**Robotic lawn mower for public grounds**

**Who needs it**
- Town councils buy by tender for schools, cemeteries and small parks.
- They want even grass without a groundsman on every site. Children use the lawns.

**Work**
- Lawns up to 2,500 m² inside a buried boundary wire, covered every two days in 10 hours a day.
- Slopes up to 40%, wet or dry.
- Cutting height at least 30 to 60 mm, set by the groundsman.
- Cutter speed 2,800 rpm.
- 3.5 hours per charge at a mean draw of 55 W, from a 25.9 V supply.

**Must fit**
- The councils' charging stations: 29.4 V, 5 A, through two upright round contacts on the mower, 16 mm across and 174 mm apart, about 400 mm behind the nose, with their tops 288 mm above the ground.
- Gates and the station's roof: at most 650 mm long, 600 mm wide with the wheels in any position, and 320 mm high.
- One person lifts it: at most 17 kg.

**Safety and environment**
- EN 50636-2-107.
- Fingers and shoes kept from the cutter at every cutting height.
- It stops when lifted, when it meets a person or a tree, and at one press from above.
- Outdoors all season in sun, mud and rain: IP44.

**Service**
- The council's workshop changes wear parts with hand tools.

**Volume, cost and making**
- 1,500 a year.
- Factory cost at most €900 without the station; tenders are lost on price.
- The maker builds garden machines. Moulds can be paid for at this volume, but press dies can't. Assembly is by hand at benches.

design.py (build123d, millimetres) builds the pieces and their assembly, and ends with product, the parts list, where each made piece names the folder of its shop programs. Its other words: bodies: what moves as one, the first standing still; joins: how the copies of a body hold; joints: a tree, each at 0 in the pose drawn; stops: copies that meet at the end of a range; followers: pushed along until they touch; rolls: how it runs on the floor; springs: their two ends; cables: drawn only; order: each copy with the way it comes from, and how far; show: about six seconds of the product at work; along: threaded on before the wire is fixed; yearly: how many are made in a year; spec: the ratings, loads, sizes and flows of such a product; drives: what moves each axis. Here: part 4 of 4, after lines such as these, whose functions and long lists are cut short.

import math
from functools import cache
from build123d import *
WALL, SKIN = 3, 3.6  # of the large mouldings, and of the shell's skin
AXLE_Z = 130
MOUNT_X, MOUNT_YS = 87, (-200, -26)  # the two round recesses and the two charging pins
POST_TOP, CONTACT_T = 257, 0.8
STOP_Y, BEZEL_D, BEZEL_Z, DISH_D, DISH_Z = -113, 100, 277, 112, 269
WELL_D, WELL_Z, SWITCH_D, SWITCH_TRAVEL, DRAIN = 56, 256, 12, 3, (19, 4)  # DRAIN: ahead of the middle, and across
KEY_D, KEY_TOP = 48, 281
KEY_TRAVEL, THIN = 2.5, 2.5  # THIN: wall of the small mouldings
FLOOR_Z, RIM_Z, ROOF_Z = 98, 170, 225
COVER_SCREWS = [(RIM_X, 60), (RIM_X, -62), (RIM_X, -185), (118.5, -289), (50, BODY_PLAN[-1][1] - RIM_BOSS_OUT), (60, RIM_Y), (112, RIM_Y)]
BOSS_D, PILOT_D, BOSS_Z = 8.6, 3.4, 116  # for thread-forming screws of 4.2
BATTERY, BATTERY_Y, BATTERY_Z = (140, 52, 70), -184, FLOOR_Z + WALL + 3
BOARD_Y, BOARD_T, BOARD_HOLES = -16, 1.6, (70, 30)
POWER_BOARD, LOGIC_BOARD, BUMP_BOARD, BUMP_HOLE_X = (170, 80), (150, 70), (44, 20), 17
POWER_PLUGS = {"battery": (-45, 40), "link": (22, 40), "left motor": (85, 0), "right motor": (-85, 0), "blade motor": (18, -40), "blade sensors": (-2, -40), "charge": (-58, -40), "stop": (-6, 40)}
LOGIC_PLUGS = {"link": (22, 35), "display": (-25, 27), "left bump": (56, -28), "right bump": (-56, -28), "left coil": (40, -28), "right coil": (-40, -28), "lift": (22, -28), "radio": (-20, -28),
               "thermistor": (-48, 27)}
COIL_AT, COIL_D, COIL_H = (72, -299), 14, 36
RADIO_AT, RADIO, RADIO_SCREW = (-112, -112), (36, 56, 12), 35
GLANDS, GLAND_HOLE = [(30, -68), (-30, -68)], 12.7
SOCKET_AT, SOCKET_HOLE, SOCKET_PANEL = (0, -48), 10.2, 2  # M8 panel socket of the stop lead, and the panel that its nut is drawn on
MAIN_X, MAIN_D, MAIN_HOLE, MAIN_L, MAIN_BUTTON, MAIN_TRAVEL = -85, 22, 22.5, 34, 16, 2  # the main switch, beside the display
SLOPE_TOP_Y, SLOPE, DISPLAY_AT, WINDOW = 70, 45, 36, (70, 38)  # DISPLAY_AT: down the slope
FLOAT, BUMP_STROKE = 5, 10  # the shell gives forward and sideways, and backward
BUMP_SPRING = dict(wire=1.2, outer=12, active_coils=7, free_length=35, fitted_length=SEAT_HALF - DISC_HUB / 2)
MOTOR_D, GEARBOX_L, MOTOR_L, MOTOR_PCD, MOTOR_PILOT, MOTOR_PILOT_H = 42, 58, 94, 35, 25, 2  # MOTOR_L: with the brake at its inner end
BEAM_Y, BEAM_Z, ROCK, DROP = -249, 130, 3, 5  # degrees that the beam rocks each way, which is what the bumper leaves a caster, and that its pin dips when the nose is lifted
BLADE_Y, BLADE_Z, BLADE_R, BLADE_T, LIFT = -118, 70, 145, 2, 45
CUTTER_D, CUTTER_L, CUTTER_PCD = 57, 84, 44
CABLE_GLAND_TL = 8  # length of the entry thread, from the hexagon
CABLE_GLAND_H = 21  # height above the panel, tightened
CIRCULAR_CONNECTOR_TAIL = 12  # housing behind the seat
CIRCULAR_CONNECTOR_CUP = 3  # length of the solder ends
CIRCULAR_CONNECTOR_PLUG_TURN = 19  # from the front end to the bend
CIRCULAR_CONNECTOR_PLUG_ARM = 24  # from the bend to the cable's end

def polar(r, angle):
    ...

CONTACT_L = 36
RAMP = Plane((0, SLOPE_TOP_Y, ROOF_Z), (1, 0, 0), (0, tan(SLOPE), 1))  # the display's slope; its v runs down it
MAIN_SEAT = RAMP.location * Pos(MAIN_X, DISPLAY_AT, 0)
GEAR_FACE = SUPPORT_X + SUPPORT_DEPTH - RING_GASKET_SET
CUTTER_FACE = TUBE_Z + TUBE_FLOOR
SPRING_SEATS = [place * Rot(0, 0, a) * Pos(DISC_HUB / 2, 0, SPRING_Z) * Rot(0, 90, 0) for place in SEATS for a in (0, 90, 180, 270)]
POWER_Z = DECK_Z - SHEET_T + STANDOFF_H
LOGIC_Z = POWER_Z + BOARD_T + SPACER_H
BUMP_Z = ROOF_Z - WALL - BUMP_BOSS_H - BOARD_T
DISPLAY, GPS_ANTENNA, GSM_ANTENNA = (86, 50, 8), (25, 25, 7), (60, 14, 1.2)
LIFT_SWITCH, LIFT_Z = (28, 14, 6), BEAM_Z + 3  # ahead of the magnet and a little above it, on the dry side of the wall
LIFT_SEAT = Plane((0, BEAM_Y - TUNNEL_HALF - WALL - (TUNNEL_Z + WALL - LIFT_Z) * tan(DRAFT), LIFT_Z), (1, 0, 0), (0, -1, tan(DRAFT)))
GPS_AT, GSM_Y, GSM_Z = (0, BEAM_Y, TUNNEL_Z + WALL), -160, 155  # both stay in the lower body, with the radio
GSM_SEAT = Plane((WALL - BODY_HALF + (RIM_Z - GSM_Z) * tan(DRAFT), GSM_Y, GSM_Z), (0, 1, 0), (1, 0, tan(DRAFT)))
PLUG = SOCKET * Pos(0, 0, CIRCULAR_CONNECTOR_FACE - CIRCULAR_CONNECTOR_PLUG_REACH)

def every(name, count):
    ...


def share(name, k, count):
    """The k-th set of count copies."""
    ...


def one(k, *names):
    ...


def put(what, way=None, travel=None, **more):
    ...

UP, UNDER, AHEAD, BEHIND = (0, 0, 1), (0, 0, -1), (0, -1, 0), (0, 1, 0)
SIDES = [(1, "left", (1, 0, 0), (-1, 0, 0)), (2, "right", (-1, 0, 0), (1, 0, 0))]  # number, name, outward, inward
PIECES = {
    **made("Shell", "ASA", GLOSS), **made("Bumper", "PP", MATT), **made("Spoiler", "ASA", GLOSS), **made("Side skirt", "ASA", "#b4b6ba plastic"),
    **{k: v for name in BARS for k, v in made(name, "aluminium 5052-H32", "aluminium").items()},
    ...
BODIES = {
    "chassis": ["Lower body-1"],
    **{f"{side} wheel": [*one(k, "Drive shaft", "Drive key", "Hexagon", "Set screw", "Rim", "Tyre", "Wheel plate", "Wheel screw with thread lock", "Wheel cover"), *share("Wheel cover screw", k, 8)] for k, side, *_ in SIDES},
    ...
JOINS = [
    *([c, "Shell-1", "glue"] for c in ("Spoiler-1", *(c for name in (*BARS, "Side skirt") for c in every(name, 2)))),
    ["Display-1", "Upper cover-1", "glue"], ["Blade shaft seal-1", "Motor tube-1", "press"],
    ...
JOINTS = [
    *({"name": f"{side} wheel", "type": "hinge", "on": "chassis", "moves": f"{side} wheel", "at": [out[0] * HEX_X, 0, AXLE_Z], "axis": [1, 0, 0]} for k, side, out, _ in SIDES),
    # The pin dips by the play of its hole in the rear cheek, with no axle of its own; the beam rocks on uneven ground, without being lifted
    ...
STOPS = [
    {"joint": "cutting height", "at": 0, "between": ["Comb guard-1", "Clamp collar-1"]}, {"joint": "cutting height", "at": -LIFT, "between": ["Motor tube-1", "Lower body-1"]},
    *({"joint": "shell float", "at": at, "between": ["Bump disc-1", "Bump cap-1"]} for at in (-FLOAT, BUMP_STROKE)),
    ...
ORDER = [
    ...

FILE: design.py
    put("Battery-1", UP, 80), put("Battery pad-1", UP, 20), put("Battery clamp-1", UP, 70), put(every("Battery screw", 2), UP, 70),
    put("Body gasket-1", UP, 40), put("@cover", UP, 60), put(every("Cover screw", 2 * len(COVER_SCREWS)), UP, 30),
    put(one(1, "Handle", "Left scraper", "Right scraper"), UNDER, 60), put(every("Handle screw", 4) + every("Scraper screw", 4), UNDER, 35),
    *(step for k, side, out, _ in SIDES for step in (put(f"@{side} rim", out, 50), put(f"Wheel plate-{k}", out, 25), put(f"Wheel screw with thread lock-{k}", out, 35), put(f"Wheel cover-{k}", out, 20), put(share("Wheel cover screw", k, 8), out, 25))),
    put("Comb guard-1", UNDER, 50), put("Bell guard-1", UNDER, 30), put(every("Bell screw with thread lock", 4), UNDER, 25), put("Hub key-1", path=[[3, 0, 0], [0, 0, -20]]), put("Blade hub-1", UNDER, 25), put("Hub washer-1", UNDER, 10), put("Hub screw with thread lock-1", UNDER, 20),
    put("Blade-1", UNDER, 55), put(every("Blade screw with thread lock", 4), UNDER, 20),
    put(one(1, "Stop plug", "Stop plug ring", "Stop plug pins"), UP, 20), put("@shell", UP, 230), put(every("Ring gasket", 4), UP, 25), put(every("Pin ring", 4), UP, 25),
    put(every("Ring bush", 2) + every("Charging pin", 2), UP, 25), put(every("Bush screw", 2) + every("Pin screw", 2), UP, 40),
]


def cable(d, finish, *points):
    """Points are (place, direction), on the chassis, or (place, direction, body)."""
    return {"d": d, "finish": finish, "through": [[p[2] if len(p) > 2 else "chassis", list(p[0]), list(p[1])] for p in points]}


def power_plug(name, way, aside=0.0):
    """Where a lead ends, inside its plug."""
    x, y = (v - math.copysign(9, v) * (abs(v) == size / 2) for v, size in zip(POWER_PLUGS[name], POWER_BOARD))
    return (x + aside, BOARD_Y + y, POWER_Z + BOARD_T + 4), way


def through_gland(k):
    return ((*GLANDS[k], ROOF_Z + CABLE_GLAND_H), UNDER), ((*GLANDS[k], ROOF_Z - CABLE_GLAND_TL), UNDER)


def logic_plug(name):
    """The last two points of a lead that comes over the logic board's edge and down into its plug."""
    x, y = LOGIC_PLUGS[name]
    top, side = LOGIC_Z + BOARD_T + 7, math.copysign(1, y)
    return ((x, BOARD_Y + y + 11 * side, top + 11), (0, -side, 0)), ((x, BOARD_Y + y, top), UNDER)


def service_loop(x, y, r, zs, start, turn=1):
    """Spare lead in a level coil, a point at each quarter turn from the start angle on; turn is 1 for counter-clockwise."""
    angles = [start + 90 * k * turn for k in range(len(zs))]
    return [(Vector(x, y, z) + polar(r, a), (*polar(turn, a + 90), 0)) for a, z in zip(angles, zs)]


def hanging(down, up, y):
    """Spare lead that hangs in the rear bay, between the x at which it goes down and the x at which it comes up."""
    knee = BAY_Z + abs(up - down) / 2
    return ((down, y, knee + 10), UNDER), (((down + up) / 2, y, BAY_Z), (up - down, 0, 0)), ((up, y, knee + 10), UP)


def from_battery(k):
    """The k-th lead of the pack, along the right side of the boards."""
    return ((-46 - 6 * k, BATTERY_Y + BATTERY[1] / 2, 138), BEHIND), ((-72 - 6 * k, -100, 138), (-0.5, 1, 0)), ((-92 - 6 * k, -34, 183), BEHIND)


def main_terminal(aside):
    return (MAIN_SEAT * Pos(aside, 0, -MAIN_L)).position


LEAD, RED, MOTOR_END, CUTTER_TOP, BAY_Z = "black rubber", "red rubber", GEAR_FACE - GEARBOX_L - MOTOR_L, CUTTER_FACE + CUTTER_L, 114
PLUG_LEVEL, BATTERY_X, STOP_X = POWER_Z + BOARD_T + 4, POWER_PLUGS["battery"][0], POWER_PLUGS["stop"][0]
# Rails: 25.9 V from the battery through the main switch (29.4 V full; 2.2 A mean, 19.7 A with all three drivers at their limits and the brakes held open, fused at 20 A); 5 V, 1.5 A, from the power board's step-down converter;
# 3.3 V, 0.15 A, from the logic board's regulator. Charge at 29.4 V, 5 A, from the two pins through a fuse of 7 A, a MOSFET and a diode; the controller turns the MOSFET on only while the pack's thermistor
# reads 0 to 45 C. The converter is fed through a diode each from the pack and from the pins, so the controller runs in the station even on a flat pack. Rain is read as a leak across the pins.
# Power board: left and right gear motor (AMT49413 and six MOSFETs each, limited to 2.7 A; three phases, the Hall sensors and the brake in one lead, plugged into the motor's side once the drive is in), blade motor (AMT49413 and six MOSFETs, limited to 14 A; phases on a
# plug of 23 A and Hall sensors on their own, both looped for the cutting height). A press of the stop key, a broken stop lead or switching on clears a latch, which cuts all three drives and shorts their
# windings, and lets the wheel brakes close, until they are started anew from the display. Each brake opens on 6 W and is held open on half the voltage, 1.5 W.
# Logic board, on the ribbon link: display (serial), radio module (CAN) with its two antennas, two bump boards, two boundary coils, lift switch, thermistor, and each motor's pulses and current; the tilt sensor
# is on the board. The controller clears the latch when the lift switch stays off for 0.3 s, longer than a jolt, or when the tail is raised, so that both wheels draw only their idle current.
# Every lead of the cover is long enough to be plugged with the cover held 120 above the body, and the stop lead with the shell held 230 above the cover.
CABLES = [
    cable(2, LEAD, *from_battery(0), ((-88, 14, 188), BEHIND), ((-68, 38, 203), (1, 0, 0.3)), *logic_plug("thermistor")),
    cable(3.6, LEAD, *from_battery(1), ((-96, 20, 181), BEHIND), ((-62, 54, 177), (1, 0, -0.1)), ((BATTERY_X + 2.5, 33, PLUG_LEVEL), AHEAD), power_plug("battery", AHEAD, 2.5)),
    cable(3.6, RED, *from_battery(2), ((-112, 20, 181), (-0.4, 1, 0)), ((-130, 60, 160), UNDER), *hanging(-130, MAIN_X - 5, 60), (main_terminal(-5), RAMP.z_dir)),
    cable(3.6, RED, (main_terminal(5), -RAMP.z_dir), *hanging(MAIN_X + 5, BATTERY_X - 2.5, 60), ((BATTERY_X - 2.5, 36, PLUG_LEVEL), AHEAD), power_plug("battery", AHEAD, -2.5)),
    *(cable(5, LEAD, ((s * (MOTOR_END + 8), 1.5 - MOTOR_D / 2, AXLE_Z), AHEAD), ((s * (MOTOR_END + 28), -40, AXLE_Z), out), ((s * 105, -40, AXLE_Z + 2), out), ((s * 127, -28, 151), (0, 0.5, 1)),
            ((s * 105, BOARD_Y, PLUG_LEVEL), inward), power_plug(f"{side} motor", inward)) for (k, side, out, inward), s in zip(SIDES, (1, -1))),
    cable(6, LEAD, ((0, BLADE_Y, CUTTER_TOP), UP, "cutting unit"), ((0, BLADE_Y, CUTTER_TOP + 7), UP, "cutting unit"), ((22, BLADE_Y - 14, 210), (1, -0.7, 0)), ((72, BLADE_Y - 34, 190), (1, 0, -0.6)),
          ((100, BLADE_Y - 6, 172), BEHIND), ((72, BLADE_Y + 24, 170), (-1, 0.2, 0)), ((42, -88, PLUG_LEVEL), (-1, 0.2, 0)), ((POWER_PLUGS["blade motor"][0], -62, PLUG_LEVEL), BEHIND), power_plug("blade motor", BEHIND)),
    cable(3, LEAD, ((12, BLADE_Y + 8, CUTTER_TOP), UP, "cutting unit"), ((12, BLADE_Y + 8, CUTTER_TOP + 7), UP, "cutting unit"), ((28, BLADE_Y - 2, 201), (1, -0.7, 0)), ((66, BLADE_Y - 22, 182), (1, 0, -0.7)),
          ((86, BLADE_Y - 4, 164), (0, 1, -0.4)), ((62, BLADE_Y + 20, 158), (-1, 0.5, 0)), ((14, -73, 160), (-1, 0.2, 0.1)), ((POWER_PLUGS["blade sensors"][0], -58, PLUG_LEVEL), BEHIND), power_plug("blade sensors", BEHIND)),
    cable(3.5, LEAD, ((PLUG * Pos(CIRCULAR_CONNECTOR_PLUG_ARM, 0, CIRCULAR_CONNECTOR_PLUG_TURN)).position, AHEAD), ((24, STOP_Y, 234), (0.3, -1, -0.2)), *service_loop(0, -220, 28, [ROOF_Z + 3] * 3, 0, -1),
          ((-22, -162, 231), (0.4, 1, 0.1)), ((0, STOP_Y - 5, WELL_Z - 17), BEHIND, "shell")),
    cable(3, LEAD, ((*SOCKET_AT, ROOF_Z - CIRCULAR_CONNECTOR_TAIL - CIRCULAR_CONNECTOR_CUP), UNDER), ((0, -37, 199), BEHIND), ((-8, 16, 203), (-0.4, 1, 0)), ((-32, 50, 175), UNDER), *hanging(-32, STOP_X, 50), ((STOP_X, 30, PLUG_LEVEL), AHEAD), power_plug("stop", AHEAD)),
    *(cable(3.2, finish, ((s * (MOUNT_X - CONTACT_L), MOUNT_YS[1], POST_TOP + CONTACT_T / 2), (-s, 0, 0), "shell"), ((s * 30, -25, 257), (-s, 0, 0)), ((s * 17, -41, 258), AHEAD), ((s * 25, -58, 259), (s * 0.5, -1, 0)), *through_gland(k),
            *detour, *service_loop(POWER_PLUGS["charge"][0] - 24, -112, 24 + 2 * s, (184, 176, 170, 166), 90), power_plug("charge", BEHIND, 2 * s))
      for k, s, finish, detour in ((0, 1, RED, [((12, -72, 197), (-1, 0, -0.1)), ((-35, -74, 190), (-1, -0.2, -0.1))]), (1, -1, LEAD, [((-46, -78, 198), (-1, -0.6, -0.5))]))),
    cable(1.2, "grey plastic", power_plug("link", BEHIND), ((POWER_PLUGS["link"][0], 38, 183), UP), ((LOGIC_PLUGS["link"][0], BOARD_Y + LOGIC_PLUGS["link"][1] - 7, LOGIC_Z + BOARD_T + 4), AHEAD)),
    cable(3, LEAD, (RAMP.from_local_coords((LOGIC_PLUGS["display"][0], DISPLAY_AT, -WALL - DISPLAY[2])), -RAMP.z_dir), *hanging(LOGIC_PLUGS["display"][0], 15, 74), ((2, 58, 200), (-0.6, -0.8, 0.6)), *logic_plug("display")),
    *(cable(3, LEAD, ((s * MOUNT_X, MOUNT_YS[0] + BUMP_BOARD[1] / 2, BUMP_Z + BOARD_T + 2.5), BEHIND), *service_loop(s * (MOUNT_X + 20), -140, 20, (213, 211, 208, 205, 203), 90 + 90 * s, -s),
            ((s * 70, -86, 209), (-s * 0.5, 1, 0)), *logic_plug(f"{side} bump")) for side, s in (("left", 1), ("right", -1))),
    *(cable(3, LEAD, ((s * COIL_AT[0], COIL_AT[1], FLOOR_Z + WALL + COIL_H), UP), ((s * 84, -272, 172), (s * 0.6, 1, 0)), ((s * 132, -185, 180), BEHIND), ((s * 126, -100, 192), (-s * 0.5, 1, 0.2)),
            ((s * 62, -70, 203), (-s, 0, 0.1)), *logic_plug(f"{side} coil")) for side, s in (("left", 1), ("right", -1))),
    cable(2.6, LEAD, (LIFT_SEAT.from_local_coords((LIFT_SWITCH[0] / 2, 0, LIFT_SWITCH[2] / 2)), (1, 0, 0)), ((34, -291, 152), UP), ((62, -278, 168), (1, 0.7, 0)), ((124, -185, 176), BEHIND),
          ((118, -104, 188), (-0.5, 1, 0.2)), ((46, -80, 200), (-1, 0, 0.1)), ((19, -68, 207), (0, 1, 0.4)), *logic_plug("lift")),
    cable(3, LEAD, ((RADIO_AT[0] - 8, RADIO_AT[1] + 18, BOSS_Z + RADIO[2]), UP), ((-116, -84, 172), (0.3, 0.3, 1)), ((-70, -70, 197), (1, -0.2, 0.3)), ((-38, -74, 209), (1, 0, 0.15)), *logic_plug("radio")),
    cable(1.8, LEAD, ((RADIO_AT[0] - 10, RADIO_AT[1] - 20, BOSS_Z + RADIO[2]), UP), ((-128, -150, 150), (-0.4, -1, 0.3)), (GSM_SEAT.from_local_coords((-8, 0, GSM_ANTENNA[2])), (-1, 0, 0))),
    cable(1.8, LEAD, ((RADIO_AT[0] + 8, RADIO_AT[1] - 20, BOSS_Z + RADIO[2]), UP), ((-98, -190, 168), (0, -1, 0.3)), ((-56, BEAM_Y, 180), (1, 0, 0)), (Vector(GPS_AT) + (-GPS_ANTENNA[0] / 2, 0, GPS_ANTENNA[2] - 1), (1, 0, -0.5))),
]

product = {
    "name": "Tech Line robotic lawn mower",
    "yearly": 1500,
    "pieces": PIECES, "bodies": BODIES, "joins": JOINS, "joints": JOINTS, "stops": STOPS,
    "followers": [{"joint": "stop switch", "between": ["Stop switch plunger-1", "Stop key-1"], "toward": 1}],
    "springs": [*({"copy": f"Bump spring-{k}", "from": ["shell", list(place.position)], "to": ["chassis", list((place * Pos(0, 0, BUMP_SPRING["fitted_length"])).position)]} for k, place in enumerate(SPRING_SEATS, 1)),
                {"copy": "Key spring-1", "from": ["shell", [0, STOP_Y, WELL_Z]], "to": ["stop key", [0, STOP_Y, KEY_TOP - THIN]]}],
    "rolls": {"along": [0, -1, 0], "wheels": [*([f"{side} wheel", f"Tyre-{k}"] for k, side, *_ in SIDES), *([f"{side} caster", f"Caster wheel-{k}"] for k, side, *_ in SIDES)]},
    "drives": [*({"joint": f"{side} wheel", "by": one(k, "Drive gearmotor", "Drive shaft"), "rated": 4.5, "peak": 9, "speed": 228} for k, side, *_ in SIDES),
               {"joint": "blade", "by": one(1, "Blade motor", "Blade motor shaft"), "rated": 0.4, "peak": 1, "speed": 18000}],
    "cables": CABLES,
    "order": ORDER,
    "show": [{"move": {"cutting height": -30}, "seconds": 0.8}, {"move": {"main switch": -MAIN_TRAVEL}, "seconds": 0.2}, {"move": {"blade": 1440, "roll": 400}, "seconds": 2.4, "steady": True}, {"move": {"shell float": BUMP_STROKE - 1, "blade": 1620}, "seconds": 0.3},
             {"move": {"shell float": 0, "left swivel": 180, "right swivel": -180, "roll": 250, "blade": 2520}, "seconds": 1.6}, {"move": {"stop key": -KEY_TRAVEL}, "seconds": 0.4}, {"move": {"stop key": 0, "display cover": 60}, "seconds": 0.8}],
    "spec": {"size": [580, 500, 290], "grams": 15700, "volts": 25.9, "watts": 58, "run_hours": 3.5, "ip": 44, "use": "outdoor", "rpm": 2800},
}
